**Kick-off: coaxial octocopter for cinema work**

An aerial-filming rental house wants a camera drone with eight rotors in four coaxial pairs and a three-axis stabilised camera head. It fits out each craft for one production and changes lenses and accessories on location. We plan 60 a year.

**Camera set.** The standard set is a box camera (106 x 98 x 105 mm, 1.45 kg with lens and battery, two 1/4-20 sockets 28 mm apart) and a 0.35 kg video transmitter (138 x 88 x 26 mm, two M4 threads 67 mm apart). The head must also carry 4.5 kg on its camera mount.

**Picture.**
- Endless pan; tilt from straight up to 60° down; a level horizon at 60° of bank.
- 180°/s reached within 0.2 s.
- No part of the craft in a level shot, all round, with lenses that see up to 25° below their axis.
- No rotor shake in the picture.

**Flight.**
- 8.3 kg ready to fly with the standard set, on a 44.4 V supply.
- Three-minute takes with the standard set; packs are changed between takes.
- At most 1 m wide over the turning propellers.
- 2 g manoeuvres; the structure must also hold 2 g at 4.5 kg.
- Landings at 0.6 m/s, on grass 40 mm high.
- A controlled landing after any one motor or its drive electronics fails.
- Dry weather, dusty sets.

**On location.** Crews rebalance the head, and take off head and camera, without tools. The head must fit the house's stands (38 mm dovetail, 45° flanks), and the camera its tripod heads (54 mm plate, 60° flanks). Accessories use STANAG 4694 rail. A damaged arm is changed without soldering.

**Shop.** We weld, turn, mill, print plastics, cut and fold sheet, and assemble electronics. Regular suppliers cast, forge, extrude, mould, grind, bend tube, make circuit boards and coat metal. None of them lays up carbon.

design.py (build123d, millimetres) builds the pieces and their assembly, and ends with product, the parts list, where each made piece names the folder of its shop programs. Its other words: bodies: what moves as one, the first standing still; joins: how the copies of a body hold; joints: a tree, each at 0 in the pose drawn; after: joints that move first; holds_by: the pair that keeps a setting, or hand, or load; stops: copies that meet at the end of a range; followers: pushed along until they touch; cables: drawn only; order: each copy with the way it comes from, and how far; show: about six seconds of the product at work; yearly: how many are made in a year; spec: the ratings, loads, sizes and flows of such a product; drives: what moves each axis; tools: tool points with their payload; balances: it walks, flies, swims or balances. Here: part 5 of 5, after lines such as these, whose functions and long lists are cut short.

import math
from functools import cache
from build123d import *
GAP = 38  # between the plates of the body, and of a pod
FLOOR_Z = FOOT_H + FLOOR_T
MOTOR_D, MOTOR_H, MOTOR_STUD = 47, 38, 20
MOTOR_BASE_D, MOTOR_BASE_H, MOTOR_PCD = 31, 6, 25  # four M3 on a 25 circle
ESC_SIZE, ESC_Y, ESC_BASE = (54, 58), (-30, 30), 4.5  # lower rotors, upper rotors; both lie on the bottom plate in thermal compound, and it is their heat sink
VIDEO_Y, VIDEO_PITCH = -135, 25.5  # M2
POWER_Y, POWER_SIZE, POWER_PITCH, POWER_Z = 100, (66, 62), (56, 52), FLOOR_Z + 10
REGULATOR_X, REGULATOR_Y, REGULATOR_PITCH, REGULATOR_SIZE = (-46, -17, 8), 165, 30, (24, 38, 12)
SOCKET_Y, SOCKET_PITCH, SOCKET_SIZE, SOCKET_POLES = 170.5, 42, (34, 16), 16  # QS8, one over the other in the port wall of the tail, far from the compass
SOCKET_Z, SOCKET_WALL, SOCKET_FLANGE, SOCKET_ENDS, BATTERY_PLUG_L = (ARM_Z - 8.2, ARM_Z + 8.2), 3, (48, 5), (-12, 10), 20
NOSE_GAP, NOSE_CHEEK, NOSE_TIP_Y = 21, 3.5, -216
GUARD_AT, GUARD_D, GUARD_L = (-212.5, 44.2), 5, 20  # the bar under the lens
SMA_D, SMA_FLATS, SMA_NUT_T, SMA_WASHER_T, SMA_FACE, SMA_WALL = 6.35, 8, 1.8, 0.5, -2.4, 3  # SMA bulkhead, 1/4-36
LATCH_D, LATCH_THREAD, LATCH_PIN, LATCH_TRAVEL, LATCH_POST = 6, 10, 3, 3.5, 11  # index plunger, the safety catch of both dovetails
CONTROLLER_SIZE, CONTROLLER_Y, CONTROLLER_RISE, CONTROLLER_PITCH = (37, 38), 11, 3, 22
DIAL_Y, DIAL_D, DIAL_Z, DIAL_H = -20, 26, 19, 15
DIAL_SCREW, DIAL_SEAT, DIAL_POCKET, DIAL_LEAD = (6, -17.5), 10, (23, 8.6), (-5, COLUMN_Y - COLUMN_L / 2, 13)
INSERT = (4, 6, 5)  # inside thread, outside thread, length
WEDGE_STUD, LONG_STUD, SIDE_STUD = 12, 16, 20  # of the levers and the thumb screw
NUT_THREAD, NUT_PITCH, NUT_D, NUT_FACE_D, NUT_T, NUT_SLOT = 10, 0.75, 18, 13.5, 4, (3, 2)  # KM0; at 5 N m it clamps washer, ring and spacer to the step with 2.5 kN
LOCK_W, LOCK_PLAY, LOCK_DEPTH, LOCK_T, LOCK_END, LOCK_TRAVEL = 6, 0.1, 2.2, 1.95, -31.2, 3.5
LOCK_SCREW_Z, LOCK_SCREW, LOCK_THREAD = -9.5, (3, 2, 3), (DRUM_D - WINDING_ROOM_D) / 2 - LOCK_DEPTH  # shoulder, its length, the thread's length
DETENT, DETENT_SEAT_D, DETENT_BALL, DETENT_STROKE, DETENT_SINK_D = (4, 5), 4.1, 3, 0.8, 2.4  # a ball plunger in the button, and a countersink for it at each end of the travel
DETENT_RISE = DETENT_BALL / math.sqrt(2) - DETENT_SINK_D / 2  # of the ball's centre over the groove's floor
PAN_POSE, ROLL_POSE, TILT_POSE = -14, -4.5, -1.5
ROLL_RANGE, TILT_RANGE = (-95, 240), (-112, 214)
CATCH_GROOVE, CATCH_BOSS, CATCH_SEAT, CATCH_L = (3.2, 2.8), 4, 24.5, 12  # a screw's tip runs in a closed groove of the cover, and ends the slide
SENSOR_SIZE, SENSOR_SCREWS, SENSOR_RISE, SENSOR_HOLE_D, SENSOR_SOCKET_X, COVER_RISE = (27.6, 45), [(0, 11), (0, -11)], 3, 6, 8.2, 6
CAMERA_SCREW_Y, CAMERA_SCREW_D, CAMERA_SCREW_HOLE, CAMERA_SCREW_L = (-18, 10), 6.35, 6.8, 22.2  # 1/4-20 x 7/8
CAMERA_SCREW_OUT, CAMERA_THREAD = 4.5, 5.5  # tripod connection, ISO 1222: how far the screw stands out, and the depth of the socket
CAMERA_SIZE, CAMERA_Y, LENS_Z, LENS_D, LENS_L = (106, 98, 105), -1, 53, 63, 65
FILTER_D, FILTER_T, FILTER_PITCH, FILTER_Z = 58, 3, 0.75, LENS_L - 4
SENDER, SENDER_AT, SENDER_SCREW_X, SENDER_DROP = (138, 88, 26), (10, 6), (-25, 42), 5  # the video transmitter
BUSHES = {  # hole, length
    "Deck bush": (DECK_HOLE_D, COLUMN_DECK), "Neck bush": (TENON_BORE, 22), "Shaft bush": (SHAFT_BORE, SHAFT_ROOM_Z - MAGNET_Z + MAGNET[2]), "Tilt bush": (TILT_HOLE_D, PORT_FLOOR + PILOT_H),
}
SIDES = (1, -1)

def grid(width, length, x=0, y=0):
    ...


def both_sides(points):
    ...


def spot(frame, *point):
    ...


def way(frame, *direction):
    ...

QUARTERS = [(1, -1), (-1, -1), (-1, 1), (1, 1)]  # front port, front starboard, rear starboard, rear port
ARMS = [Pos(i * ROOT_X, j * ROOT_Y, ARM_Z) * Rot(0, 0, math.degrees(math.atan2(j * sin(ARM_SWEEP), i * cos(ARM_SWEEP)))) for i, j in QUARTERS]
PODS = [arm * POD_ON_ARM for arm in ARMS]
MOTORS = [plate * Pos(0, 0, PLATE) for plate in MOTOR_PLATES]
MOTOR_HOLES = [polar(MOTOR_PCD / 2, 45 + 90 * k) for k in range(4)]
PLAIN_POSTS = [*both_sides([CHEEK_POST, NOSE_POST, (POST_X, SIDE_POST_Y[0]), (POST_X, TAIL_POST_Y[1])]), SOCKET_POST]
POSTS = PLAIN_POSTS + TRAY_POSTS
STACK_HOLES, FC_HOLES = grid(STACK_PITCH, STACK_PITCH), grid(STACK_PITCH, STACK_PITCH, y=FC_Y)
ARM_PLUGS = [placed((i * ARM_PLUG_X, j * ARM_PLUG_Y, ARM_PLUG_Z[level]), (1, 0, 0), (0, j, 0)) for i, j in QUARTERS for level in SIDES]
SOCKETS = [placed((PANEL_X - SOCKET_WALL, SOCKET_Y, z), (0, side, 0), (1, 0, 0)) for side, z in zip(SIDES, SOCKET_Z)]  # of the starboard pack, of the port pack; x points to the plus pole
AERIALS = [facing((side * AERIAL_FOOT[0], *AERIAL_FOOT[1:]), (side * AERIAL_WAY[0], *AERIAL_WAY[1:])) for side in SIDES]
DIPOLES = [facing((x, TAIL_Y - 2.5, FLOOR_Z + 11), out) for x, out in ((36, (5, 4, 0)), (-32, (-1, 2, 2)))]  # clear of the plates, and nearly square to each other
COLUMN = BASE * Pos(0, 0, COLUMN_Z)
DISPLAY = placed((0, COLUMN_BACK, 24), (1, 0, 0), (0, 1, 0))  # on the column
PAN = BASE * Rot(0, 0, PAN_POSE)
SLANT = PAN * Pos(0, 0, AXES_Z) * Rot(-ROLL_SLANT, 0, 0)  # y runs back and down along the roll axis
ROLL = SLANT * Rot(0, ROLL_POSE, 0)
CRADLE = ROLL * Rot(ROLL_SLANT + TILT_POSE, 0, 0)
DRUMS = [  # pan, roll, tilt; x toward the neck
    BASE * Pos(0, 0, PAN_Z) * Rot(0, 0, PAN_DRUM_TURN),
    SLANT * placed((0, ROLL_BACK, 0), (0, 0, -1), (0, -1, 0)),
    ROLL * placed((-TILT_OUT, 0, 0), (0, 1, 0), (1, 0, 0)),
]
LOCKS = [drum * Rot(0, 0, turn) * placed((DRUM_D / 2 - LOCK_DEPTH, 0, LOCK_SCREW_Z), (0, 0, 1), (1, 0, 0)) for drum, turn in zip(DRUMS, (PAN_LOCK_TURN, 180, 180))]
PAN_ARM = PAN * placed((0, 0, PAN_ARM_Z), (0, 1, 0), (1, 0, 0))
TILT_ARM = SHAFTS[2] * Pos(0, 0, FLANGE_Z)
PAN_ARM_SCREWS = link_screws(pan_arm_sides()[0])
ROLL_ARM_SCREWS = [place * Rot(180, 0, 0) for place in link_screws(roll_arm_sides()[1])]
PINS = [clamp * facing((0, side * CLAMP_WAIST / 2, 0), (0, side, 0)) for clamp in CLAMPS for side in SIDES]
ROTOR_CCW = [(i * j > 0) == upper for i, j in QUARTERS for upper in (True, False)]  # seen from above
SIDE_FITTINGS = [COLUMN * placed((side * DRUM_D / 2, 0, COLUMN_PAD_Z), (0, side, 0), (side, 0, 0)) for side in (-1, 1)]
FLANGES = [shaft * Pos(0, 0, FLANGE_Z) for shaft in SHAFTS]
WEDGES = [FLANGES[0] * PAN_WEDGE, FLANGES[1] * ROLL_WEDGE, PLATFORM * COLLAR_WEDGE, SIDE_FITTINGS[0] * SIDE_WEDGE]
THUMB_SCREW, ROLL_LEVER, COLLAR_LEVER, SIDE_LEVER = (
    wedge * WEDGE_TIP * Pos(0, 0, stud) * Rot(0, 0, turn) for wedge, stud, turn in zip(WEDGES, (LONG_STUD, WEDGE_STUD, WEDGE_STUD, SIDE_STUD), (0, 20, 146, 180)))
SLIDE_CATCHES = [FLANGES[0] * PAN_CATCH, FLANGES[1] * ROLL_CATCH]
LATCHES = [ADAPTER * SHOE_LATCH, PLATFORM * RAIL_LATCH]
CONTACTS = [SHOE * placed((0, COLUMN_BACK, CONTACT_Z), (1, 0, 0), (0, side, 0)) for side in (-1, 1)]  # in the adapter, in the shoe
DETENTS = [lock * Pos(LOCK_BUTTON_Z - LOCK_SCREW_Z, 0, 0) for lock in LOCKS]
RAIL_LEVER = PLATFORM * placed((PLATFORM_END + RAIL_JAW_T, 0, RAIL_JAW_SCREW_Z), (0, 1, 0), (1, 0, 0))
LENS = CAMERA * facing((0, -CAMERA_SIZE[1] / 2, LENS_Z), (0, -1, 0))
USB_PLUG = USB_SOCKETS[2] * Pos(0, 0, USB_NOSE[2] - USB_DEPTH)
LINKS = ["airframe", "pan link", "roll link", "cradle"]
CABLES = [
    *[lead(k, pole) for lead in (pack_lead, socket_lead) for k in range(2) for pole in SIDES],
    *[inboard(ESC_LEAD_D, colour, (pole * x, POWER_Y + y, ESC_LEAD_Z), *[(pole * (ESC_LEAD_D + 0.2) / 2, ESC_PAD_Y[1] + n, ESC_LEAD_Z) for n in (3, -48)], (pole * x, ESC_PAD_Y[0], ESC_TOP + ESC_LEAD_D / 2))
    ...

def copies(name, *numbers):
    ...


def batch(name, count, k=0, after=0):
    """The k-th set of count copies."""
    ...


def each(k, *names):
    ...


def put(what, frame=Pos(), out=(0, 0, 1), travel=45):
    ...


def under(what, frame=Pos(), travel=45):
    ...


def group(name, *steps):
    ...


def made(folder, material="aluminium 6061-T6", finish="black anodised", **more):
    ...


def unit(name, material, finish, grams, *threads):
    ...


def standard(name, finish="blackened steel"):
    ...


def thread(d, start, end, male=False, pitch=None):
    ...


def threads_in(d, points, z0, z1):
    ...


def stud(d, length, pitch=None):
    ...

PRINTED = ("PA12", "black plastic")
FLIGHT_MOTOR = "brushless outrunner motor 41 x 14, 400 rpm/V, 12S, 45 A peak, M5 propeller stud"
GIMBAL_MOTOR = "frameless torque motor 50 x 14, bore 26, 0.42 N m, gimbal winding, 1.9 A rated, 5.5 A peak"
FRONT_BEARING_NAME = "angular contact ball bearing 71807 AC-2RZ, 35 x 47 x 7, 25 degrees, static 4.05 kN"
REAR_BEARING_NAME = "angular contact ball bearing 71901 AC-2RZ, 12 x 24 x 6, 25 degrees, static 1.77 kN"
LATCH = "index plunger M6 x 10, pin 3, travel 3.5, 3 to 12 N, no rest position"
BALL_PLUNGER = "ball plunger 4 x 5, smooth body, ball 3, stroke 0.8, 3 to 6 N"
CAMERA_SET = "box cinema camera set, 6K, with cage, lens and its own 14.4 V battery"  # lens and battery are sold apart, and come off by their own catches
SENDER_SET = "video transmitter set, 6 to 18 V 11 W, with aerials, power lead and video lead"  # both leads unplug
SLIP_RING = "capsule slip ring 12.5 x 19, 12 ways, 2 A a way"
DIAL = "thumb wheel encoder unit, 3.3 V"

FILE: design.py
AERIAL = "stalk aerial 5.8 GHz, circular, SMA plug"
SMA_PITCH, TRIPOD_PITCH = 25.4 / 36, 25.4 / 20

PIECES = {
    "Bottom plate": made("bottom_plate"),
    "Top plate": made("top_plate"),
    "Foot": made("foot", *PRINTED),
    "Arm tube": made("arm_tube"),
    "Root sleeve": made("root_sleeve", *PRINTED),
    "Pod sleeve": made("pod_sleeve", *PRINTED),
    "Arm clamp": made("arm_clamp"),
    "Motor plate": made("motor_plate"),
    "Lamp cap": made("lamp_cap", "PETG", "#6fdc1e plastic"),
    "Lamp board": made("lamp_board", "FR4", "white plastic"),
    "Power board": made("power_board", "FR4", "#1d6b35 plastic"),
    "Nose bracket": made("nose_bracket", *PRINTED),
    "Port panel": made("port_panel", *PRINTED),
    "Starboard panel": made("starboard_panel", *PRINTED),
    "Tail cover": made("tail_cover", *PRINTED),
    "Battery tray": made("battery_tray"),
    "Battery pad": made("battery_pad", "rubber", "black rubber"),
    "Damper ring": made("damper_ring", "silicone", "black rubber"),
    "Damper sleeve": made("damper_sleeve", finish="aluminium"),
    "Gimbal plate": made("gimbal_plate"),
    "Adapter": made("adapter"),
    "Adapter jaw": made("adapter_jaw"),
    "Shoe": made("shoe"),
    "Column": made("column"),
    "Side clamp": made("side_clamp"),
    "Side plate": made("side_plate"),
    "Pan housing": made("pan_housing"),
    "Motor housing": made("motor_housing"),
    "Gimbal shaft": made("gimbal_shaft"),
    "End plate": made("end_plate"),
    "Motor cap": made("motor_cap", *PRINTED),
    "Driver board": made("driver_board", "FR4", "#1d6b35 plastic"),
    "Lock slider": made("lock_slider"),
    "Bearing spacer": made("bearing_spacer", "stainless steel 303", "ground steel"),
    "Pan cap": made("pan_cap"),
    "Pan arm": made("pan_arm"),
    "Pan arm cover": made("pan_arm_cover"),
    "Roll arm": made("roll_arm"),
    "Roll arm cover": made("roll_arm_cover"),
    "Roll cap": made("roll_cap"),
    "Tilt arm": made("tilt_arm"),
    "Port cover": made("port_cover"),
    "Platform": made("platform"),
    "Rail jaw": made("rail_jaw"),
    "Camera plate": made("camera_plate"),
    "Riser": made("riser"),
    "Wire bush": made("wire_bush", *PRINTED),
    "Wedge": made("wedge", "brass C360", "brass"),
    "Gimbal controller": made("gimbal_controller", "FR4", "#1d6b35 plastic"),
    "Sensor board": made("sensor_board", "FR4", "#1d6b35 plastic"),
    "Side rail": made("side_rail"),

    "Flight motor base": unit(FLIGHT_MOTOR, "aluminium", "black anodised", 14, *threads_in(3, MOTOR_HOLES, 0, MOTOR_BASE_H)),
    "Flight motor stator": unit(FLIGHT_MOTOR, "silicon steel and copper", "copper", 80),
    "Flight motor bearing": unit(FLIGHT_MOTOR, "bearing steel", "steel", 2.5),
    "Flight motor bell": unit(FLIGHT_MOTOR, "aluminium, steel and neodymium", "black anodised", 53, thread(5, (0, 0, MOTOR_H + 5), (0, 0, MOTOR_H + MOTOR_STUD), True)),
    "Propeller CCW": unit("propeller 11 x 5 inch, three blades, anticlockwise, bore 5", "PA6-GF30", "black plastic", 20),
    "Propeller CW": unit("propeller 11 x 5 inch, three blades, clockwise, bore 5", "PA6-GF30", "black plastic", 20),
    "Speed controller": unit("four-channel brushless speed controller, 12S, 4 x 80 A, with eight hybrid polymer capacitors of 100 uF 80 V, 3 A ripple each, on an aluminium base for contact cooling",
                             "FR4 and aluminium", "dark grey paint", 71, *threads_in(3, STACK_HOLES, 0, ESC_BASE)),
    "Arm socket": unit("MR60 socket, three poles, 60 A", "PA6", "black plastic", 3.2),
    "Arm plug": unit("MR60 plug, three poles, 60 A", "PA6", "black plastic", 3),
    "Flight controller": unit("flight controller 5 V 2 W, gyroscope, barometer, 8 motor outputs, soft grommets in its holes", "FR4", "black plastic", 10),
    "Video unit": unit("digital pilot video unit 7 to 26 V 8 W, two aerial sockets", "aluminium", "dark grey paint", 30, *threads_in(2, grid(VIDEO_PITCH, VIDEO_PITCH), 0, 5)),
    **{f"Regulator {volts} V": unit(f"step-down regulator module, 14 to 100 V in, {volts} V {amps} A out", "aluminium and FR4", "dark grey paint", 18,
                                    *threads_in(3, [(0, side * REGULATOR_PITCH / 2) for side in SIDES], 0, 6.5)) for volts, amps in ((5, 3), (12, 3), (15, 8))},
    "Receiver": unit("radio control receiver 2.4 GHz, 5 V 0.5 W, diversity, two U.FL aerial sockets", "ABS", "black plastic", 4),
    "Receiver aerial": unit("sleeve dipole aerial 2.4 GHz, 4 x 75, with U.FL lead", "ABS", "black plastic", 2),
    "Positioning module": unit("satellite positioning module with compass, 5 V 0.3 W", "ceramic and FR4", "dark grey plastic", 14),
    "Nose camera": unit("pilot camera 21 wide, 3.3 V 1 W from its video unit", "aluminium", "black paint", 10, *[thread(2, (side * NOSE_GAP / 2, 0, 0), (side * 5, 0, 0)) for side in SIDES]),
    "Aerial socket": unit("SMA bulkhead socket with coaxial lead", "brass", "gold", 3, thread(SMA_D, (0, 0, SMA_FACE - SMA_WALL + 1), (0, 0, 6), True, SMA_PITCH)),
    "Aerial washer": unit("toothed lock washer for SMA, 6.5 x 10 x 0.5", "phosphor bronze", "gold", 0.15),
    "Aerial nut": unit("thin panel nut 1/4-36, hexagon 7.9, 1.8 thick, brass", "brass", "gold", 0.39, thread(SMA_D, (0, 0, 0), (0, 0, SMA_NUT_T), pitch=SMA_PITCH)),
    "Aerial plug": unit(AERIAL, "brass", "nickel", 4, thread(SMA_D, (0, 0, 0), (0, 0, 7), pitch=SMA_PITCH)),
    "Aerial": unit(AERIAL, "ABS", "black plastic", 8),
    "Battery socket": unit("QS8 panel socket, 150 A, 300 A peak", "PA6", "black plastic", 24, *threads_in(3, both_sides([(SOCKET_PITCH / 2, 0)]), 0, -SOCKET_FLANGE[1])),
    "Battery plug": unit("QS8 anti-spark plug, 150 A, 300 A peak", "PA6", "black plastic", 21),
    "Battery": unit("lithium polymer flight battery 6S 22.2 V 6000 mAh 60C in a padded case, with protection and thermistor", "lithium polymer in PC", "#c9ccd8 plastic", 860),
    "Main fuse": unit("MIDI fuse 150 A 58 V in a covered holder with two M5 studs", "PA6 and copper", "black plastic", 22),
    "Strap": unit("hook-and-loop battery strap, 20 wide", "fabric", "black fabric", 8),
    "Lead tie": unit("hook-and-loop cable tie, 10 wide", "fabric", "black fabric", 0.6),
    "Gimbal stator": unit(GIMBAL_MOTOR, "laminated silicon steel", "steel", 69.3),
    "Gimbal windings": unit(GIMBAL_MOTOR, "copper, potted", "copper", 43),
    "Gimbal rotor": unit(GIMBAL_MOTOR, "steel ring with neodymium magnets", "nickel", 48.8),
    "Front bearing outer ring": unit(FRONT_BEARING_NAME, "bearing steel", "ground steel", 15.5),
    "Front bearing inner ring": unit(FRONT_BEARING_NAME, "bearing steel", "ground steel", 12.5),
    "Rear bearing outer ring": unit(REAR_BEARING_NAME, "bearing steel", "ground steel", 6.5),
    "Rear bearing inner ring": unit(REAR_BEARING_NAME, "bearing steel", "ground steel", 4.5),
    "Shaft nut": unit("slotted shaft nut KM0, M10x0.75, 18 x 4, stainless", "stainless steel", "steel", 4.2, thread(NUT_THREAD, (0, 0, 0), (0, 0, NUT_T), pitch=NUT_PITCH)),
    "Lock washer": unit("serrated safety washer for M10, 10.5 x 16 x 1, stainless", "stainless steel", "steel", 0.9),
    "Thread insert": unit("slotted thread insert, M4 in M6, 5 long", "stainless steel", "steel", 0.55, *[thread(d, (0, 0, 0), (0, 0, INSERT[2]), male) for d, male in zip(INSERT, (False, True))]),
    "Encoder magnet": unit("ring magnet 12 x 8 x 3, magnetised across, neodymium", "neodymium", "nickel", 1.41),
    "Slip ring body": unit(SLIP_RING, "PC", "black plastic", 5),
    "Slip ring rotor": unit(SLIP_RING, "PC and gold-plated brass", "brass", 2),
    "Spring contacts": unit("spring contact block, 4 ways at 4 pitch, 9 A a way, stroke 1.4, solder cups", "PA6 and gold-plated brass", "black plastic", 2),
    "Contact pads": unit("target block for spring contacts, 4 ways at 4 pitch, 9 A a way, solder cups", "PA6 and gold-plated brass", "black plastic", 1.2),
    "Safety catch body": unit(LATCH, "zinc steel", "zinc steel", 2.4, thread(LATCH_D, (0, 0, -1), (0, 0, -LATCH_THREAD), True)),
    "Safety catch pin": unit(LATCH, "hardened steel pin with a PA6 knob", "black plastic", 2),
    "Detent body": unit(BALL_PLUNGER, "stainless steel", "steel", 0.25),
    "Detent ball": unit(BALL_PLUNGER, "hardened steel", "steel", 0.11),
    "USB socket": unit("USB-C receptacle, 6 pins, top mount, 20 V 3 A", "stainless steel", "nickel", 0.5),
    "Dial body": unit(DIAL, "PC", "black plastic", 9, *threads_in(3, [(x, y - DIAL_Y) for x, y in both_sides([DIAL_SCREW])], 0, 7)),
    "Dial wheel": unit(DIAL, "PC", "black plastic", 6),
    "Display": unit("OLED touch display module 1.5 inch, 3.3 V", "PC", "black plastic", 7),
    "Camera body": unit(CAMERA_SET, "aluminium", "#34363a paint", 950, *[thread(CAMERA_SCREW_D, (0, y - CAMERA_Y, 0), (0, y - CAMERA_Y, CAMERA_THREAD), pitch=TRIPOD_PITCH) for y in CAMERA_SCREW_Y]),
    "Camera battery": unit(CAMERA_SET, "lithium ion in PC", "#34363a plastic", 220),
    "Lens": unit(CAMERA_SET, "aluminium and glass", "black paint", 260, thread(FILTER_D, (0, 0, FILTER_Z), (0, 0, LENS_L), pitch=FILTER_PITCH)),
    "Filter": unit("neutral density filter M58 x 0.75", "glass", "#4a2622 paint", 15, thread(FILTER_D, (0, 0, 0), (0, 0, FILTER_T), True, FILTER_PITCH)),
    "Transmitter": unit(SENDER_SET, "aluminium", "#34363a paint", 350, *threads_in(4, [(x - SENDER_AT[0], -SENDER_AT[1]) for x in SENDER_SCREW_X], 0, -8)),
    "Power plug": unit(SENDER_SET, "brass and PVC", "black plastic", 9),
    "Video plug": unit(SENDER_SET, "brass", "nickel", 16),
    "USB plug": unit("USB-C plug on the transmitter's power lead, 15 V 1.5 A", "PVC", "black plastic", 3),
    "Wing knob": unit("wing knob M5 x 22", "steel and PA6", "black plastic", 10, stud(5, 22)),
    "Thumb screw": unit("knurled thumb screw M4 x 16", "stainless steel", "steel", 7.5, stud(4, LONG_STUD)),
    "Side lever": unit("clamping lever M4 x 20, long collar", "zinc and steel", "chrome", 10, stud(4, SIDE_STUD)),
    "Collar lever": unit("clamping lever M4 x 12", "zinc and steel", "chrome", 7.5, stud(4, WEDGE_STUD)),
    "Rail lever": unit("clamping lever M4 x 16, long collar", "zinc and steel", "black paint", 9, stud(4, LONG_STUD)),  # its handle swings clear of the transmitter
    "Roll lever": unit("clamping lever M4 x 12", "zinc and steel", "chrome", 7.5, stud(4, WEDGE_STUD)),
    "Lock screw": unit("low head shoulder screw M2 x 3, shoulder 3 x 2", "stainless steel", "blackened steel", 0.35, stud(2, LOCK_SCREW[2])),
    "Camera screw": unit("button head screw 1/4-20 x 7/8", "stainless steel", "steel", 6, stud(CAMERA_SCREW_D, CAMERA_SCREW_L, TRIPOD_PITCH)),
    "Post": unit("aluminium round spacer M3 x 38, threaded, outside 6", "aluminium", "black anodised", 2.3, thread(3, (0, 0, 0), (0, 0, GAP))),
    "Short post": unit("aluminium round spacer M3 x 10, threaded, outside 6", "aluminium", "plain aluminium", 0.6, thread(3, (0, 0, 0), (0, 0, POWER_Z - FLOOR_Z))),
    "Guard bar": unit("aluminium round spacer M3 x 20, threaded, outside 5", "aluminium", "black anodised", 0.68, thread(3, (0, 0, 0), (0, 0, GUARD_L))),
    "Tray spacer": unit("aluminium round spacer M3 x 8, plain, outside 6", "aluminium", "plain aluminium", 0.44),
    "Adapter spacer": unit("aluminium round spacer M4 x 9, plain, outside 8", "aluminium", "plain aluminium", 0.87),
    "Transmitter spacer": unit("aluminium round spacer M4 x 5, plain, outside 8", "aluminium", "black anodised", 0.48),
    **{name: unit(f"round spacer M{d} x {length}, bore {d + 0.2}, outside {2 * d}, nylon", "pa6", "natural white nylon", grams) for name, d, length, grams in (
        ("High spacer", 3, 10, 0.23), ("Controller spacer", 2, CONTROLLER_RISE, 0.03), ("Sensor spacer", 2, SENSOR_RISE, 0.03), ("Cover spacer", 2, COVER_RISE, 0.06))},
    **{name: unit(f"silicone sleeving {d} x {d - 1} as a cable bush, cut to {length + 1:g}", "silicone", "black rubber", round(0.0018 * (d - 0.5) * (length + 1), 2)) for name, (d, length) in BUSHES.items()},
    "Damper washer": unit("large or penny washer ISO7093 M5, 15 x 1, zinc steel", "steel", "zinc steel", 1.21),
    # Every screw in a metal thread that is not worked by hand, and the shaft nuts, go in with medium threadlocker.
    **{name: standard("ISO7380 M3x8") for name in ("Bottom screw", "Top screw", "Pod screw", "Motor screw", "Tilt arm screw", "Socket screw")},
    **{name: standard("ISO7380 M3x8", "stainless steel") for name in ("Arm screw", "Side plate screw", "Guard screw")},
    **{name: standard("ISO7380 M3x6") for name in ("Power board screw", "Fuse screw", "Equipment screw", "Column screw")},
    **{name: standard("ISO4762 M3x20") for name in ("Pan motor screw", "Pan cap screw", "Roll cap screw")},
    **{name: standard("ISO4762 M2x6") for name in ("Video unit screw", "Slip ring screw", "End plate screw")},
    **{name: standard("ISO4762 M2x8", "stainless steel") for name in ("Nose camera screw", "Controller screw")},
    **{name: standard("ISO7380 M4x20") for name in ("Adapter screw", "Transmitter screw")},
    "Flight controller screw": standard("ISO7380 M3x20"),
    "Tray screw": standard("ISO10642 M3x20"),
    "Dial screw": standard("ISO4762 M3x8"),
    "Tenon screw": standard("ISO10642 M3x10"),
    "Driver board screw": standard("ISO4762 M2x4"),
    "Sensor screw": standard("ISO4762 M2x14"),
    **{name: standard("ISO7380 M3x5") for name in ("Catch screw", "Side rail screw")},
    "Rail stop screw": standard("ISO7380 M3x10", "stainless steel"),
    "Slide stop screw": standard(f"ISO7380 M3x{CATCH_L}", "stainless steel"),
    "Stop pin": standard("ISO2338 3x6", "steel"),
    "Damper screw": standard("ISO7380 M5x40", "stainless steel"),
    "Foot screw": standard("ISO7380 M3x12"),
    "Foot nut": standard("CLINCH M3", "zinc steel"),
    "Stack nut": standard("ISO10511 M3", "zinc steel"),
    "Damper nut": standard("ISO7040 M5", "zinc steel"),
    "Propeller nut": standard("ISO7040 M5"),
    "Propeller washer": standard("ISO7089 M5"),
}

ROTORS = [f"{end} {side} {level} rotor" for end, side in (("front", "port"), ("front", "starboard"), ("rear", "starboard"), ("rear", "port")) for level in ("upper", "lower")]
PROPELLER_COPIES = [f"Propeller {'CCW' if ccw else 'CW'}-{ROTOR_CCW[:k + 1].count(ccw)}" for k, ccw in enumerate(ROTOR_CCW)]
AXES, CATCHES = ["pan", "roll", "tilt"], ["gimbal catch", "camera catch"]
HOUSINGS = ["Pan housing-1", "Motor housing-1", "Motor housing-2"]
POSE = [PAN_POSE, ROLL_POSE, TILT_POSE]
AXIS_WAYS = [way(PAN, 0, 0, 1), way(SLANT, 0, 1, 0), way(ROLL, 1, 0, 0)]
AXIS_RANGES = [None, [end - ROLL_POSE for end in ROLL_RANGE], [end - TILT_POSE for end in TILT_RANGE]]


def stator_side(k):
    return [HOUSINGS[k], *each(k, "Gimbal stator", "Gimbal windings", "Front bearing outer ring", "Rear bearing outer ring", "End plate", "Driver board", "Lock screw"),
            *batch("End plate screw", 4, k), *batch("Driver board screw", 3, k), *(each(k - 1, "Motor cap", "Neck bush") if k else [])]


def rotor_side(k):
    return each(k, "Gimbal shaft", "Gimbal rotor", "Front bearing inner ring", "Rear bearing inner ring", "Bearing spacer", "Lock washer", "Shaft nut", "Encoder magnet", "Shaft bush") + (each(k - 1, "Stop pin") if k else [])


def arm_steps(k):
    arm, pod, clamps = ARMS[k], PODS[k], batch("Arm clamp", 4, k)
    upper, lower = 2 * k, 2 * k + 1
    pins = [put(each(n, "Arm screw"), PINS[n], travel=12) for n in range(8 * k, 8 * k + 8)]
    motors = [group(f"motor {n + 1}", put(each(n, "Motor plate")), put(each(n, "Wire bush"), MOTORS[n]),
                    put(each(n, "Flight motor base", "Flight motor stator", "Flight motor bell") + batch("Flight motor bearing", 2, n), MOTORS[n]),
                    under(batch("Motor screw", 4, n), MOTORS[n])) for n in (upper, lower)]
    return [*motors,
            group(f"lamp {k + 1}", put(each(k, "Lamp cap")), put(each(k, "Lamp board"), pod)),
            group(f"arm {k + 1}", put(each(k, "Arm tube")), put(each(k, "Root sleeve"), arm, (-1, 0, 0)), put(each(k, "Pod sleeve"), pod, (1, 0, 0), 80),
                  put(clamps[:2], arm, (-1, 0, 0)), put(clamps[2:], pod, (1, 0, 0), 60), *pins,
                  put([f"@motor {lower + 1}"], MOTORS[lower]), put(batch("Pod screw", 4, lower), MOTORS[lower]), put([f"@lamp {k + 1}"], pod),
                  put([f"@motor {upper + 1}"], MOTORS[upper]), put(batch("Pod screw", 4, upper), MOTORS[upper]))]


def gimbal_motor_steps(k):
    """The harness that feeds roll or tilt is drawn through the neck and laid in its notch before the stator closes that. The cap stays off."""
    drum, axis = DRUMS[k], AXES[k]
    return [group(f"{axis} shaft", put(each(k, "Gimbal shaft")), put(each(k, "Shaft bush"), drum), *([under(each(k - 1, "Stop pin"), drum)] if k else []),
                  under(each(k, "Gimbal rotor"), drum), under(each(k, "Front bearing outer ring", "Front bearing inner ring"), drum), under(each(k, "Bearing spacer"), drum)),
            group(f"{axis} end", put(each(k, "End plate")), under(each(k, "Rear bearing outer ring", "Rear bearing inner ring"), drum)),
            group(f"{axis} slider", put(each(k, "Lock slider")), under(each(k, "Detent body", "Detent ball"), LOCKS[k])),
            group(f"{axis} motor", put([HOUSINGS[k]]), *([put(each(k - 1, "Neck bush"), drum, (1, 0, 0))] if k else []),
                  under(each(k, "Gimbal stator", "Gimbal windings"), drum), under([f"@{axis} end"], drum), under(batch("End plate screw", 4, k), drum),
                  put([f"@{axis} shaft"], drum), under(each(k, "Lock washer"), drum), under(each(k, "Shaft nut"), drum), under(each(k, "Encoder magnet"), drum),
                  under(each(k, "Driver board"), drum), under(batch("Driver board screw", 3, k), drum), put([f"@{axis} slider"], LOCKS[k]), put(each(k, "Lock screw"), LOCKS[k]))]


def flank_steps(k, panel):
    sockets = [put(each(n, "Arm socket"), ARM_PLUGS[n], travel=12) for n in range(8) if QUARTERS[n // 2][0] == SIDES[k]]
    return group(f"flank {k + 1}", put([panel]), under(each(k, "Aerial socket"), AERIALS[k], 25), put(each(k, "Aerial washer"), AERIALS[k]), put(each(k, "Aerial nut"), AERIALS[k]), *sockets)


def clamp_steps(k, name, cap, screw):
    """A cap with its wedge, which hangs on the screw's tip."""
    return group(name, put([cap]), put(each(k, "Wedge"), WEDGES[k], (0, -1, 0)), put([screw], WEDGES[k], (1, 0, 0)))


ORDER = [
    *[step for k in range(4) for step in arm_steps(k)],
    group("nose", put(["Nose bracket-1"]), under(["Guard bar-1"]), put(["Nose camera-1"], out=(0, -1, 2)),
          *[put(each(k, "Nose camera screw", "Guard screw"), out=(side, 0, 0)) for k, side in enumerate(SIDES)]),
    *[flank_steps(k, panel) for k, panel in enumerate(("Port panel-1", "Starboard panel-1"))],
    group("tail", put(["Tail cover-1"]), put(["Positioning module-1"]), *[put(each(k, "Receiver aerial"), place) for k, place in enumerate(DIPOLES)],
          under(batch("Battery socket", 2), SOCKETS[0], 25), put(batch("Socket screw", 4), SOCKETS[0])),
    put(["Bottom plate-1"]), put(batch("Foot nut", 8)), under(batch("Foot", 4)), under(batch("Foot screw", 8)),
    put(batch("Post", len(POSTS))), under(batch("Bottom screw", len(POSTS))),
    put(batch("Short post", 6) + ["Regulator 5 V-1", "Regulator 12 V-1", "Regulator 15 V-1", "Video unit-1", "Receiver-1"] + batch("Speed controller", 2)), under(batch("Equipment screw", 20) + batch("Video unit screw", 4)),
    put(["Power board-1", "Main fuse-1"]), put(batch("Power board screw", 4) + batch("Fuse screw", 2)),
    under(batch("Flight controller screw", 4)), put(batch("High spacer", 4)), put(["Flight controller-1"]), put(batch("Stack nut", 4)),
    *[put([name], travel=60) for name in ("@nose", "@flank 1", "@flank 2", "@tail")],
    *[put([f"@arm {k + 1}"], travel=60) for k in range(4)], under(batch("Bottom screw", 16, after=len(POSTS))),
    *[{"put": each(n, "Arm plug"), "path": [[0, 8 * QUARTERS[n // 2][1], 0], [0, 0, 45]]} for n in reversed(range(8))],
    put(["Top plate-1"]), put(batch("Top screw", len(PLAIN_POSTS) + 16)),
    put(batch("Tray spacer", 4)), put(["Battery tray-1"]), put(batch("Tray screw", 4)), put(["Battery pad-1"]),
    group("mount", put(["Gimbal plate-1"]), put(batch("Adapter spacer", 4)), put(["Adapter-1"]), under(batch("Adapter screw", 4)), under(["Spring contacts-1"], CONTACTS[0])),
    put(batch("Damper ring", 4, 1)), put(["@mount"]), put(batch("Damper ring", 4, 2)), under(batch("Damper ring", 4), travel=12), put(batch("Damper sleeve", 4)),
    put(batch("Damper washer", 4)), put(batch("Damper screw", 4)), under(batch("Damper washer", 4, 1), travel=14), under(batch("Damper nut", 4), travel=13),
    *[step for k in range(3) for step in gimbal_motor_steps(k)],
    group("foot of the gimbal", put(["Shoe-1"]), put(["Contact pads-1"], CONTACTS[1]), put(batch("Controller spacer", 4)), put(["Gimbal controller-1"]), put(batch("Controller screw", 4))),
    group("sensor", put(["Sensor board-1"]), put(batch("USB socket", 3), TILT_ARM)),
    group("tilt side", put(["@tilt motor"]), put(["Tilt arm-1"], TILT_ARM), put(["Tilt bush-1"], TILT_ARM), put(batch("Tilt arm screw", 4), TILT_ARM), put(batch("Sensor spacer", 2), TILT_ARM),
          put(["@sensor"], TILT_ARM), put(batch("Cover spacer", 2), TILT_ARM), put(["Port cover-1"], TILT_ARM), put(batch("Sensor screw", 2), TILT_ARM),
          put(["Roll arm-1"], DRUMS[2], (1, 0, 0)), put(batch("Tenon screw", 2, 1), ROLL * ROLL_ARM_SCREWS[0], travel=12)),
    group("roll side", put(["@roll motor"]), put(["Pan arm-1"], DRUMS[1], (1, 0, 0)), put(batch("Tenon screw", 2), PAN_ARM * PAN_ARM_SCREWS[0])),
    clamp_steps(0, "pan clamp", "Pan cap-1", "Thumb screw-1"), clamp_steps(1, "roll clamp", "Roll cap-1", "Roll lever-1"), clamp_steps(3, "side clamp", "Side clamp-1", "Side lever-1"),
    group("gimbal", put(["Column-1"]), under(["Deck bush-1"]), put(["@pan motor"]), under(batch("Pan motor screw", 4), travel=60),
          under(["Slip ring body-1", "Slip ring rotor-1"], travel=60), under(batch("Slip ring screw", 2)),
          # The plugs of display and dial pass the column's wall. All four leads are plugged in while the shoe is held 40 below its seat; their loops then fold into the column.
          put(["Display-1"], DISPLAY), put(["Dial body-1", "Dial wheel-1"], out=(0, -1, 0)), under(["@foot of the gimbal"], travel=40),
          put(copies("Column screw", 1, 2), out=(1, 0, 0)), put(copies("Column screw", 3, 4), out=(-1, 0, 0)), under(batch("Dial screw", 2)),
          put(["Side rail-1"], SIDE_FITTINGS[0]), put(batch("Side rail screw", 2), SIDE_FITTINGS[0]), put(["@side clamp"]), put(batch("Thread insert", 2) + ["Rail stop screw-1"], SIDE_FITTINGS[0]),
          put(["Side plate-1"], SIDE_FITTINGS[1]), put(batch("Side plate screw", 2), SIDE_FITTINGS[1]),
          # The slip ring's leads are spliced to the roll motor's harness in the open channel, and laid there with their loop; only then are cover and clamp fitted.
          put(["@roll side"], travel=30), under(["Pan arm cover-1"], PAN_ARM), put(["@pan clamp"], travel=30), put(batch("Pan cap screw", 4), travel=30), put(["Slide stop screw-1"], SLIDE_CATCHES[0]),
          # The tilt motor's harness is laid likewise; its contacts go straight down the roll shaft, and into their plug at the open board.
          put(["@tilt side"], FLANGES[1]), under(["Roll arm cover-1"], ROLL), put(["@roll clamp"], FLANGES[1], travel=25), put(batch("Roll cap screw", 4), FLANGES[1], travel=25),
          put(["Slide stop screw-2"], SLIDE_CATCHES[1], travel=15),
          # The caps go on last, once all three axes have been tried.
          *[under(each(k - 1, "Motor cap"), DRUMS[k]) for k in (1, 2)]),
    put(["@gimbal"], out=(0, -1, 0), travel=90), put(["Adapter jaw-1"], out=(-1, 0, 0), travel=20), put(["Wing knob-1"], out=(-1, 0, 0), travel=25),
    put(each(0, "Safety catch body", "Safety catch pin"), LATCHES[0], travel=20),
    group("platform", put(["Transmitter-1", "Power plug-1", "Video plug-1"]), put(batch("Transmitter spacer", 2), CRADLE), put(["Platform-1"], CRADLE), put(batch("Transmitter screw", 2), CRADLE),
          put(["Wedge-3"], CRADLE), put(["Collar lever-1"], COLLAR_LEVER)),
    under(["@platform"], CRADLE, 85), under(batch("Catch screw", 2), TILT_ARM, 10),
    group("camera", put(["Camera body-1", "Camera battery-1", "Lens-1"]), put(["Filter-1"], LENS), under(["Riser-1"], CRADLE), under(["Camera plate-1"], CRADLE), under(batch("Camera screw", 2), CRADLE)),
    put(["@camera"], CRADLE, (0, -1, 0), 150), put(["Rail jaw-1"], RAIL_LEVER), put(["Rail lever-1"], RAIL_LEVER), put(each(1, "Safety catch body", "Safety catch pin"), LATCHES[1], travel=20),
    put(["USB plug-1"], USB_PLUG),
    *[put(each(k, "Aerial plug", "Aerial"), AERIALS[k]) for k in range(2)],
    *[put(each(k, "Battery"), out=(side, 0, 0), travel=60) for k, side in enumerate(SIDES)], {"put": batch("Strap", 2), "in_place": "wound"}, put(batch("Battery plug", 2), SOCKETS[0], travel=20),
    {"put": ["Lead tie-1"], "in_place": "wound"},
    *[put([name], MOTORS[k], travel=22) for k in range(8) for name in (PROPELLER_COPIES[k], *each(k, "Propeller washer", "Propeller nut"))],
]


def flying(turns, **aim):
    return {**{name: (1 if ccw else -1) * 360 * turns for name, ccw in zip(ROTORS, ROTOR_CCW)}, **aim}


product = {
    "name": "Coaxial octocopter cinema drone",
    "yearly": 60,
    "pieces": PIECES,
    "bodies": {
        "airframe": ["Bottom plate-1"],
        **{name: [PROPELLER_COPIES[k], *each(k, "Flight motor bell", "Propeller washer", "Propeller nut")] for k, name in enumerate(ROTORS)},
        "pan link": [*rotor_side(0), *stator_side(1), *each(0, "Slip ring rotor", "Pan arm", "Pan arm cover", "Pan cap", "Thumb screw", "Wedge", "Slide stop screw"),
                     *batch("Pan cap screw", 4), *batch("Tenon screw", 2)],
        "roll link": [*rotor_side(1), *stator_side(2), *each(0, "Roll arm", "Roll arm cover", "Roll cap", "Roll lever"), *each(1, "Wedge", "Slide stop screw"), *batch("Roll cap screw", 4), *batch("Tenon screw", 2, 1)],
        "cradle": [*rotor_side(2), *each(0, "Tilt arm", "Tilt bush", "Sensor board", "Port cover", "Platform", "Collar lever", "Rail jaw", "Rail lever", "Camera plate", "Riser", "Camera body", "Camera battery",
                                         "Lens", "Filter", "Transmitter", "Power plug", "Video plug", "USB plug"), "Wedge-3", "Safety catch body-2", *batch("Tilt arm screw", 4), *batch("USB socket", 3),
                   *[copy for name in ("Sensor spacer", "Cover spacer", "Sensor screw", "Catch screw", "Camera screw", "Transmitter spacer", "Transmitter screw") for copy in batch(name, 2)]],
        "dial": ["Dial wheel-1"],
        **{f"{axis} lock": each(k, "Lock slider", "Detent body") for k, axis in enumerate(AXES)},
        **{f"{axis} detent": each(k, "Detent ball") for k, axis in enumerate(AXES)},
        **{name: each(k, "Safety catch pin") for k, name in enumerate(CATCHES)},
    },

    "joins": [
        *[[*each(k, sleeve, "Arm tube"), "glue"] for k in range(4) for sleeve in ("Root sleeve", "Pod sleeve")],
        *[[clamp, f"{'Root' if n < 2 else 'Pod'} sleeve-{k + 1}", "glue"] for k in range(4) for n, clamp in enumerate(batch("Arm clamp", 4, k))],
        *[[f"Gimbal stator-{k + 1}", HOUSINGS[k], "glue"] for k in range(3)],
        *[[*each(k, *pair), "glue"] for k in range(3) for pair in (("Gimbal rotor", "Gimbal shaft"), ("Shaft bush", "Gimbal shaft"), ("Encoder magnet", "Gimbal shaft"), ("Detent body", "Lock slider"))],
        *[[f"Stop pin-{k}", f"Gimbal shaft-{k + 1}", "glue"] for k in (1, 2)],
        *[[*each(k, "Wire bush", "Motor plate"), "glue"] for k in range(8)],
        *[[f"Arm socket-{n + 1}", "Port panel-1" if QUARTERS[n // 2][0] > 0 else "Starboard panel-1", "glue"] for n in range(8)],
        *[[aerial, "Tail cover-1", "glue"] for aerial in batch("Receiver aerial", 2)],
        *[[*each(0, *pair), "glue"] for pair in (("Spring contacts", "Adapter"), ("Contact pads", "Shoe"), ("Deck bush", "Column"), ("Tilt bush", "Tilt arm"))],
        *[[f"Neck bush-{k}", HOUSINGS[k], "glue"] for k in (1, 2)],
        # The next two lines are double-sided tape, which peels off for service
        *[[f"Motor cap-{k}", f"End plate-{k + 1}", "glue"] for k in (1, 2)],
        *[[*each(0, *pair), "glue"] for pair in (("Display", "Column"), ("Receiver", "Bottom plate"), ("Positioning module", "Tail cover"), ("Battery pad", "Battery tray"))],
        *[[*each(0, f"{link} cover", link), "glue"] for link in ("Pan arm", "Roll arm")],  # toughened epoxy on bare metal
        *[[housing, link, "glue"] for housing, link in zip(HOUSINGS[1:], ("Pan arm-1", "Roll arm-1"))],  # retaining compound fills the tenon's play, and lets go when it is heated
        *[[socket, "Sensor board-1", "solder"] for socket in batch("USB socket", 3)],
        *[[*each(k, *pair), "press"] for k in range(3) for pair in (("Front bearing inner ring", "Gimbal shaft"), ("Rear bearing outer ring", "End plate"))],
        *[[nut, "Bottom plate-1", "press"] for nut in batch("Foot nut", 8)],
        ["Slip ring rotor-1", "Shaft bush-1", "press"],
        # Sprung contacts, pulled apart by hand
        ["USB plug-1", "USB socket-3", "press"], *[[*each(k, f"{name} plug", f"{name} socket"), "press"] for name, count in (("Battery", 2), ("Arm", 8)) for k in range(count)],
        *[[strap, held, "tie"] for strap in batch("Strap", 2) for held in ("Battery-1", "Battery-2", "Battery tray-1")],  # drawn tight through a buckle, closed by hook and loop
        ["Lead tie-1", "Tail cover-1", "tie"],
    ],
    "joints": [
        *[{"name": name, "type": "hinge", "on": "airframe", "moves": name, "at": spot(MOTORS[k], 0, 0, 20), "axis": way(PODS[k // 2], 0, 0, 1)} for k, name in enumerate(ROTORS)],
        *[{"name": axis, "type": "hinge", "on": LINKS[k], "moves": LINKS[k + 1], "at": spot(DRUMS[k], 0, 0, 0), "axis": AXIS_WAYS[k], **({"range": AXIS_RANGES[k]} if k else {})} for k, axis in enumerate(AXES)],
        *[{"name": f"{axis} lock", "type": "slide", "on": LINKS[k], "moves": f"{axis} lock", "at": spot(LOCKS[k], 0, 0, 0), "axis": way(LOCKS[k], 1, 0, 0), "range": [0, LOCK_TRAVEL],
           "after": {axis: -POSE[k]}, "holds_by": [f"Detent ball-{k + 1}", HOUSINGS[k]]} for k, axis in enumerate(AXES)],
        *[{"name": f"{axis} detent", "type": "slide", "on": f"{axis} lock", "moves": f"{axis} detent", "at": spot(DETENTS[k], 0, 0, 0), "axis": way(DETENTS[k], 0, 0, 1),
           "range": [DETENT_BALL / 2 - DETENT_RISE - DETENT_STROKE, DETENT_BALL / 2 - DETENT_RISE]} for k, axis in enumerate(AXES)],
        *[{"name": name, "type": "slide", "on": body, "moves": name, "at": spot(place, 0, 0, 0), "axis": way(place, 0, 0, 1), "range": [0, LATCH_TRAVEL]}
          for name, body, place in zip(CATCHES, ("airframe", "cradle"), LATCHES)],
        {"name": "dial", "type": "hinge", "on": "airframe", "moves": "dial", "at": spot(COLUMN, 0, DIAL_Y, DIAL_Z), "axis": [0, 0, 1]},
    ],
    "followers": [{"joint": f"{axis} detent", "between": [f"Detent ball-{k + 1}", HOUSINGS[k]], "toward": -1} for k, axis in enumerate(AXES)],
    "stops": [
        *[{"joint": f"{axis} lock", "at": at, "between": each(k, "Lock slider", "Lock screw")} for k, axis in enumerate(AXES) for at in (0, LOCK_TRAVEL)],
        *[{"joint": "roll", "at": at, "between": ["Stop pin-1", HOUSINGS[1]]} for at in AXIS_RANGES[1]],  # tilt has the same groove, and so meets its stop 4.5 past each end
    ],
    "drives": [
        *[{"joint": name, "by": each(k, "Flight motor stator", "Flight motor bell"), "rated": 0.45, "peak": 0.9, "speed": 13000 * 6} for k, name in enumerate(ROTORS)],
        *[{"joint": axis, "by": each(k, "Gimbal stator", "Gimbal rotor"), "rated": 0.42, "peak": 1.2, "speed": 360} for k, axis in enumerate(AXES)],
    ],
    "tools": [{"on": "Camera plate-1", "at": spot(CRADLE, 0, 0, 0), "payload_kg": 4.5}],  # the slides are set until payload and links balance about this point
    "balances": True,
    "cables": CABLES,
    "order": ORDER,
    "show": [
        {"light": True, "move": flying(2, pan=-PAN_POSE, roll=-ROLL_POSE, tilt=-TILT_POSE), "seconds": 1},
        {"move": flying(7, pan=85, roll=20, tilt=22), "seconds": 1.5, "steady": True},
        {"move": flying(14, pan=-100, roll=-15, tilt=-15), "seconds": 2, "steady": True},
        {"move": flying(19, pan=0, roll=0, tilt=0), "seconds": 1.5, "steady": True},
    ],
    "spec": {"grams": 8300, "volts": 44.4},
}
